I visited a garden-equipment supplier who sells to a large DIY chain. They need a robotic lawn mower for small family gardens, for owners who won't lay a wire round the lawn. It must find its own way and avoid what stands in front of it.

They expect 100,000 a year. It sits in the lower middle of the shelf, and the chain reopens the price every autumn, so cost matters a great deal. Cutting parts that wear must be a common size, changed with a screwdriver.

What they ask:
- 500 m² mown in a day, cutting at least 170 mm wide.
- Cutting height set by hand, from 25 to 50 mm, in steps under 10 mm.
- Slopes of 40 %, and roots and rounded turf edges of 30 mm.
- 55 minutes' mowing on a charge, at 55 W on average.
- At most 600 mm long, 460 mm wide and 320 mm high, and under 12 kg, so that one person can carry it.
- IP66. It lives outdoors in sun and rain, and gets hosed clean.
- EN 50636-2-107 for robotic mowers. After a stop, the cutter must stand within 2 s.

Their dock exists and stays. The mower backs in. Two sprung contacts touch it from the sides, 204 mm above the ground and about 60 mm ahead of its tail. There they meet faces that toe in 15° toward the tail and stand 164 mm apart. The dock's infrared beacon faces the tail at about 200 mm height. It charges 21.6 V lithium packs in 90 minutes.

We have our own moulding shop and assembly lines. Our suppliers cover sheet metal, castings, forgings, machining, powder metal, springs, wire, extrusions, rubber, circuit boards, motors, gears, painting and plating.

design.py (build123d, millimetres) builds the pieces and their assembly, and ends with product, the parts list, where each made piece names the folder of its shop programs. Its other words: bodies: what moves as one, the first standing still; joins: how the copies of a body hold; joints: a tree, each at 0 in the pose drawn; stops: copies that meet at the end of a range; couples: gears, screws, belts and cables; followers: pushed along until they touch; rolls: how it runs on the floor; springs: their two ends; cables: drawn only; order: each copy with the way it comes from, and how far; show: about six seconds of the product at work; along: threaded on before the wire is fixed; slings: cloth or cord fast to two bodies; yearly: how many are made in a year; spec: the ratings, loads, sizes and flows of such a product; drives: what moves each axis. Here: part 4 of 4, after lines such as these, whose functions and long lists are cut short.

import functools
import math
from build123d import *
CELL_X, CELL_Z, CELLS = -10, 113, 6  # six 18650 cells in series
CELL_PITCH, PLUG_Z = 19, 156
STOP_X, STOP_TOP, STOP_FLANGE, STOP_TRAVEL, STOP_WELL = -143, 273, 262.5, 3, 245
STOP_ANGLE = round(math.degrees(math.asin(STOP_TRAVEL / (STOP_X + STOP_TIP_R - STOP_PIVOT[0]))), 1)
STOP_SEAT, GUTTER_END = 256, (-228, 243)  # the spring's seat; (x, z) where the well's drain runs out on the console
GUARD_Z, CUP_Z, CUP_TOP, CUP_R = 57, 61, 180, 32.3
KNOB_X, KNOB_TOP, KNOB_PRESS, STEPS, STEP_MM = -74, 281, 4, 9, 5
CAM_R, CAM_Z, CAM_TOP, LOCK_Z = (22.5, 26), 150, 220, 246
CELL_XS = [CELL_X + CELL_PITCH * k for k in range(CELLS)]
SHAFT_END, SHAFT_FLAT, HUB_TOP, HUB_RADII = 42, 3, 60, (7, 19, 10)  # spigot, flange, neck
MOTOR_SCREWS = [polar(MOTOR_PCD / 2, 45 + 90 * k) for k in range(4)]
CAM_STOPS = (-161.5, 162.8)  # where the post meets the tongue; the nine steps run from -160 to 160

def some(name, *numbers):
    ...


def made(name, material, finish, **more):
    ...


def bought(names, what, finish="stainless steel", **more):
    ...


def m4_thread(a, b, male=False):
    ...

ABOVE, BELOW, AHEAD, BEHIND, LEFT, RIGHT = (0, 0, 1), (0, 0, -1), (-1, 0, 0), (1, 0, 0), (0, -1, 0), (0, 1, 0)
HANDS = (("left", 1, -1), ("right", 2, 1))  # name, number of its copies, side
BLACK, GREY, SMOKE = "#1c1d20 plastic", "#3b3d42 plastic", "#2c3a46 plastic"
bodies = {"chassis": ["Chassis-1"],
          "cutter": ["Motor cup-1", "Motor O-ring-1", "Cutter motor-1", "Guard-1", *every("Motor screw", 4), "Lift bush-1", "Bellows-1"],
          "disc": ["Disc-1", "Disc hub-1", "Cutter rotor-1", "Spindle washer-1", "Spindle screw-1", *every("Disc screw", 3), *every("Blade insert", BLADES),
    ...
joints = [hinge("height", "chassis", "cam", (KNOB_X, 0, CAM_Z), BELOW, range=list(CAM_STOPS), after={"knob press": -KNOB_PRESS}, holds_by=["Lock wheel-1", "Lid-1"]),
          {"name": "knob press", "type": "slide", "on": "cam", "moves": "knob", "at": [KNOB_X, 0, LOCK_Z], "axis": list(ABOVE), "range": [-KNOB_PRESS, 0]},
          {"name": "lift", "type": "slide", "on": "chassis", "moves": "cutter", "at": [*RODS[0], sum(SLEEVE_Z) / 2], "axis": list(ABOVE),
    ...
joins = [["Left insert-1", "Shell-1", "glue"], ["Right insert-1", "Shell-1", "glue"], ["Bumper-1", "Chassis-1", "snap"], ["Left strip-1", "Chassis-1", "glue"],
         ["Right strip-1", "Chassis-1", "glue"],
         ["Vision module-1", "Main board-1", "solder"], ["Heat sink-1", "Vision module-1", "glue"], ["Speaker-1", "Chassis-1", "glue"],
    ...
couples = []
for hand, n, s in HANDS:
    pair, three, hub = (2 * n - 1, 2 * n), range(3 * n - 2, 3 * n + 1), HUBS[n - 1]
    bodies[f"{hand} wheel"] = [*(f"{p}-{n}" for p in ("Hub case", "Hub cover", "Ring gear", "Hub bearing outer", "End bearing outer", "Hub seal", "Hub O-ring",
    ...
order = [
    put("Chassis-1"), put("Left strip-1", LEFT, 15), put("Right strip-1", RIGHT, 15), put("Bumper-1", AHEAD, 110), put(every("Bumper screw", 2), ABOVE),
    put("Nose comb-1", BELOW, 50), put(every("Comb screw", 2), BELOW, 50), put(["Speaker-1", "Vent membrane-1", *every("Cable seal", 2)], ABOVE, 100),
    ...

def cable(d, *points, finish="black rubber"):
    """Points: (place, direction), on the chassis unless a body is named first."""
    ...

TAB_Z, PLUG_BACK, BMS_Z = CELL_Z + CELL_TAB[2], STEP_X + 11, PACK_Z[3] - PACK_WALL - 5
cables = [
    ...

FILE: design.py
    cable(1.6, ((CELL_XS[3], 0, CELL_Z + 9.2), ABOVE), ((CELL_XS[3] + 12, 0, BMS_Z), ABOVE), finish="yellow plastic"),
    cable(1.6, ((28, 0, PLUG_Z), AHEAD), ((PLUG_BACK, 0, PLUG_Z), AHEAD), finish="yellow plastic"),
    *(cable(2.2, ((28, y, PLUG_Z + 1), AHEAD), ((PLUG_BACK, y, PLUG_Z), AHEAD), finish=colour) for y, colour in ((-4, "black plastic"), (4, "red plastic")))]

WHEEL_MOTOR = "frameless outer-rotor BLDC motor 89 x 14, 21.6 V 30 W, 0.7 N m, 0.4 N m/A, 1.8 ohm, with three Hall sensors"
CUTTER_MOTOR = "BLDC motor 57 x 60, 21.6 V 88 W, 3000 rpm, 0.054 N m/A, 0.55 ohm, stepped shaft 10 to 8 with seal, Hall sensors and thermistor"
product = {
    "name": "Robotic lawn mower",
    "yearly": 100000,
    "pieces": {
        **made("Chassis", "ASA", BLACK), **made("Shell", "ASA", "#f1f1f3 plastic"), **made("Lid", "ASA", "#121316 plastic"),
        **made("Left insert", "PC", SMOKE), **made("Right insert", "PC", SMOKE), **made("Bumper", "PP", GREY),
        **made("Left strip", "ASA", "#f0d81e plastic"), **made("Right strip", "ASA", "#f0d81e plastic"), **made("Nose comb", "PP", BLACK),
        **made("Rail cap", "ASA", BLACK), **made("Charge contact", "brass C260", "nickel"), **made("Lid gasket", "foam", "black rubber"),
               **made("Cable seal", "rubber EPDM", "black rubber"),
        **made("Keypad", "silicone", "dark grey rubber"), **made("Light guide", "PC", "clear"),
        **made("Spine", "ASA", "#24262b plastic"), **made("Camera cap", "ASA", "#33363d plastic"), **made("Camera window", "PC", "#2b271f plastic"),
        **made("Rain pin", "stainless steel 304", "stainless steel"), **made("Stop button", "ASA", "#c81e32 plastic"),
        **made("Stop spring", "stainless steel 304", "stainless steel"), **made("Knob spring", "stainless steel 304", "stainless steel"),
        **made("Height cam", "acetal (POM)", "white plastic"), **made("Lock wheel", "acetal (POM)", BLACK), **made("Knob", "ASA", BLACK), **made("Knob cap", "ASA", GREY),
        **made("Rod bridge", "PA6-GF30", BLACK), **made("Key frame", "PA6-GF30", BLACK), **made("Torque plate", "structural steel S355", "zinc steel"),
        **made("Motor cup", "PA6-GF30", BLACK), **made("Bellows", "rubber EPDM", "black rubber"), **made("Bellows ring", "PA6-GF30", BLACK),
               **made("Guard", "PP-GF30", BLACK),
        **made("Disc hub", "sintered stainless steel", "stainless steel"),
        **made("Disc", "PA6-GF30", GREY), **made("Blade", "stainless steel 420", "stainless steel"),
        **made("Caster mount", "PA6-GF30", BLACK), **made("Caster stem", "stainless steel 304", "stainless steel"),
               **made("Stem collar", "sintered stainless steel", "stainless steel"),
        **made("Caster half", "PA6", BLACK), **made("Axle member", "PA6-GF30", BLACK), **made("Left support", "PA6-GF30", BLACK),
               **made("Right support", "PA6-GF30", BLACK),
        **made("Axle", "stainless steel 420", "stainless steel"), **made("Sun gear", "sintered steel", "steel"), **made("Planet gear", "acetal (POM)", "white plastic"),
        **made("Ring gear", "sintered steel", "steel"), **made("Carrier", "sintered steel", "steel"), **made("Planet pin", "bolt steel 23MnB4", "steel", set=True),
        **made("Hub case", "aluminium A380", "black paint"), **made("Hub cover", "aluminium A380", "black paint"),
        **made("Wheel rim", "PP-GF30", BLACK), **made("Tyre", "TPE", "#2a2a2d rubber"), **made("Wheel cover", "ASA", BLACK),
               **made("Trim ring", "ASA", "#f1f1f3 plastic"),
        **made("Tail panel", "PC-ABS V0", BLACK), **made("Tail window", "PC", "#101215 plastic"), **made("Safety key", "TPU", "#c81e32 plastic"),
        **made("Battery door", "ASA", BLACK), **made("Door gasket", "foam", "black rubber"),
        **made("Pack case", "PC-ABS V0", GREY), **made("Pack lid", "PC-ABS V0", GREY), **made("Cell link", "steel DC01", "nickel"),
               **made("Cell tab", "steel DC01", "nickel"),
        **made("Drive board", "FR4", "green"), **made("Main board", "FR4", "green"), **made("Key board", "FR4", "green"), **made("Sensor board", "FR4", "green"),
        **made("Heat sink", "aluminium 6063-T6", "black anodised aluminium"),
        **bought("Shell screw, Lid screw, Member screw, Clamp screw", "TAPPING 4.2x16"),
        **bought("Bumper screw, Comb screw, Foot screw, Bellows screw, Mount screw, Panel screw, Door screw", "TAPPING 3.5x13"),
        **bought("Spine screw", "TAPPING 3.5x16"), **bought("Key frame screw", "TAPPING 2.9x13"),
        **bought("Contact screw, Antenna screw, Board screw, Key board screw, Sensor screw, Camera screw, Lamp screw, Knob screw", "TAPPING 2.9x9.5"),
        # All M4 screws, the blade screws and the lift magnets' studs come with a locking patch on their threads
        **bought("Disc screw, Caster screw", "ISO7045 M4x8"), **bought("Spindle screw, Hub screw, Wheel screw", "ISO7045 M4x10"),
               **bought("Motor screw", "ISO7045 M4x12"),
        **bought("Caster washer", "ISO7089 M4"), **bought("Spindle washer", "large washer ISO 7093 M4", material="stainless steel 304", grams=0.8),
        **bought("Blade insert", "INSERT M4x6", "brass"),
        **bought("Blade screw", "mower blade shoulder screw M4, shoulder 5.4 x 1", material="stainless steel 304", grams=1.6,
                 threads=[m4_thread((0, 0, -1), (0, 0, -7), True)]),
        **bought("Hub bearing inner, Hub bearing outer", "BEARING 6002"), **bought("Rotor bearing inner, Rotor bearing outer", "BEARING 6800"),
        **bought("End bearing inner, End bearing outer", "BEARING 608"),
        **bought("Caster bearing inner, Caster bearing outer", "sealed ball bearing 688-2RS, 8 x 16 x 5", material="stainless steel 420", grams=2),
        **bought("Guide rod", "hardened and ground stainless linear shaft 8 h6 x 109", material="stainless steel 420", grams=43),
        **bought("Lift bush", "linear ball bearing LM8LUU, 8 x 15 x 45", "steel", material="bearing steel 100Cr6", grams=31),
        **bought("Stem bush", "flanged plain bush 8 x 10 x 6.5", "#d8d2b0 plastic", material="acetal (POM)", grams=0.5),
        **bought("Hub seal", "radial shaft seal 15 x 26 x 5", "black rubber", material="rubber NBR", grams=4),
        **bought("Knob seal", "radial shaft seal 14 x 22 x 4", "black rubber", material="rubber NBR", grams=2),
        **bought("Hub O-ring", "ORING 102x1.5", "black rubber", material="rubber NBR"),
               **bought("Camera grommet", "slit cable grommet 16 x 4", "black rubber", material="rubber EPDM", grams=3),
        **bought("Lamp grommet", "slit cable grommet 10 x 3", "black rubber", material="rubber EPDM", grams=0.7),
        **bought("Motor O-ring", "ORING 48x1.5", "black rubber", material="rubber NBR"), **bought("Spine O-ring", "ORING 3.5x1", "black rubber", material="rubber NBR"),
        **bought("Wheel grommet", "slit cable grommet 17 x 5", "black rubber", material="rubber EPDM", grams=3),
        **bought("Cell pad", "self-adhesive foam tape 2 x 6 x 106", "black rubber", material="foam", grams=0.2),
        **bought("Lead grommet", "cable grommet 6 x 4.5", "black rubber", material="rubber EPDM", grams=0.2),
        **bought("Coax sleeve", "single cable seal 5 x 1.3", "black rubber", material="silicone", grams=0.1),
        **bought("Axle plug", "single cable seal 7 x 5", "black rubber", material="silicone", grams=0.2),
        **bought("Stop magnet", "MAGNET 5x2", "nickel"), **bought("Key magnet", "MAGNET 6x3", "nickel"),

        **bought("Lift magnet", "pot magnet 12 x 4.5 with M4 stud", "nickel", material="steel", grams=4.5, threads=[m4_thread((0, 0, 0), (0, 0, -7), True)]),
        **bought("Stator", WHEEL_MOTOR, "copper", material="steel", grams=340),
        **bought("Rotor", WHEEL_MOTOR, "steel", material="steel", grams=250),
        **bought("Cutter motor", CUTTER_MOTOR, "aluminium", material="steel", grams=470,
                 threads=[m4_thread((x, y, CUP_Z + 3), (x, y, CUP_Z + 11)) for x, y in MOTOR_SCREWS]),
        **bought("Cutter rotor", CUTTER_MOTOR, "steel", material="steel", grams=180,
                 threads=[m4_thread((0, 0, SHAFT_END), (0, 0, SHAFT_END + 11))]),
        **bought("Cell", "lithium-ion cell 18650, 3.6 V 3.0 Ah 20 A, steel can in an insulating PET sleeve", "#3f8f5a plastic", material="steel DC01", grams=48),
        **bought("Cell ring", "self-adhesive insulating ring for the plus end of an 18650 cell", "#b0452f plastic", material="PET", grams=0.1),
        **bought("Protection board", "6S lithium-ion protection board 20 A with balancer and thermistor", "green", material="FR4", grams=22),
        **bought("Battery socket, Battery plug", "keyed blade connector with potted leads, IP67, 2 power poles 20 A and 2 signal poles", "#e0b020 plastic",
                 material="PA6", grams=3),
        **bought("Charge socket, Charge plug", "sealed keyed connector IP67, 2 poles 5 A", BLACK, material="PA6", grams=3),
        **bought("Antenna socket, Antenna plug", "sealed keyed coaxial connector IP67 (FAKRA C); the socket has a 1.37 mm lead with a U.FL plug", "#2a55b0 plastic",
                 material="PA6", grams=3),
        **bought("Contact lug", "crimp ring terminal M3, tinned", "tin", material="copper", grams=0.5),
        **bought("Key switch", "potted reed switch IP67, normally open, 0.5 A, pull-in 10 to 15 ampere-turns", BLACK, material="ABS", grams=4),
        **bought("Side lamp", "potted LED bar IP67, green and red, 5 V 0.5 W", "white plastic", material="PC", grams=9),
        **bought("Vision module", "vision processor module 5 TOPS with memory, 5 V 3.5 W", "steel", material="FR4", grams=12),
        **bought("Stereo camera", "sealed stereo camera module IP67 with fill lamp and rain input, 5 V 1.5 W", "#18181a plastic", material="aluminium", grams=45),
        **bought("Satellite antenna", "active dual-band GNSS patch antenna 3.3 V, potted, IP67", BLACK, material="ceramic", grams=60),
        **bought("Beacon receiver", "potted infrared receiver module IP67, 38 kHz 3.3 V", BLACK, material="ABS", grams=2),
        **bought("Speaker", "waterproof speaker 36 mm, 8 ohm 1 W", BLACK, material="ABS", grams=14),
        **bought("Vent membrane", "self-adhesive vent membrane 12 mm on a polyester carrier", "white plastic", material="PET", grams=0.1)},
    "bodies": bodies,
    "joins": joins,
    "joints": joints,
    "stops": [*({"joint": "height", "at": a, "between": ["Height cam-1", "Motor cup-1"]} for a in CAM_STOPS),
              {"joint": "stop", "at": 0, "between": ["Stop button-1", "Spine-1"]}, {"joint": "stop", "at": STOP_ANGLE, "between": ["Stop button-1", "Lid-1"]},
              {"joint": "knob press", "at": 0, "between": ["Lock wheel-1", "Lid-1"]},
              {"joint": "knob press", "at": -KNOB_PRESS, "between": ["Lock wheel-1", "Height cam-1"]}],
    "couples": couples,
    "followers": [{"joint": "lift", "between": ["Motor cup-1", "Height cam-1"], "toward": -1}],
    # The bellows is a rubber boot that folds and never comes taut
    "slings": [["Bellows-1", "chassis", "cutter"]],
    "springs": [{"copy": "Knob spring-1", "from": ["cam", [KNOB_X, 0, CAM_TOP]], "to": ["knob", [KNOB_X, 0, LOCK_Z - 3]]},
                {"copy": "Stop spring-1", "from": ["chassis", [STOP_X, 0, STOP_SEAT]], "to": ["stop button", [STOP_X, 0, STOP_TOP - 2]]}],
    "drives": [*({"joint": f"{hand} wheel", "by": [f"Stator-{n}", f"Rotor-{n}"], "rated": 3, "peak": 6, "speed": 330} for hand, n, _ in HANDS),
               {"joint": "disc", "by": ["Cutter motor-1", "Cutter rotor-1"], "rated": 0.28, "peak": 0.5, "speed": 18000}],
    "rolls": {"along": list(AHEAD), "wheels": [w for hand, n, _ in HANDS
            for w in ([f"{hand} wheel", f"Tyre-{n}"], [f"{hand} caster", *some("Caster half", 2 * n - 1, 2 * n)])]},
    "cables": cables,
    "order": order,
    "show": [{"move": {"knob press": -KNOB_PRESS}, "seconds": 0.4}, {"move": {"height": 160}, "seconds": 0.8}, {"move": {"height": -80}, "seconds": 1},
             {"move": {"knob press": 0}, "seconds": 0.3},
             {"move": {"roll": 660, "disc": -3600}, "seconds": 3, "steady": True}, {"move": {"stop": STOP_ANGLE}, "seconds": 0.3},
             {"move": {"stop": 0}, "seconds": 0.3}],
    "spec": {"size": [525, 413, 281], "grams": 10600, "volts": 21.6, "watts": 55, "run_hours": 0.92, "ip": 66}}
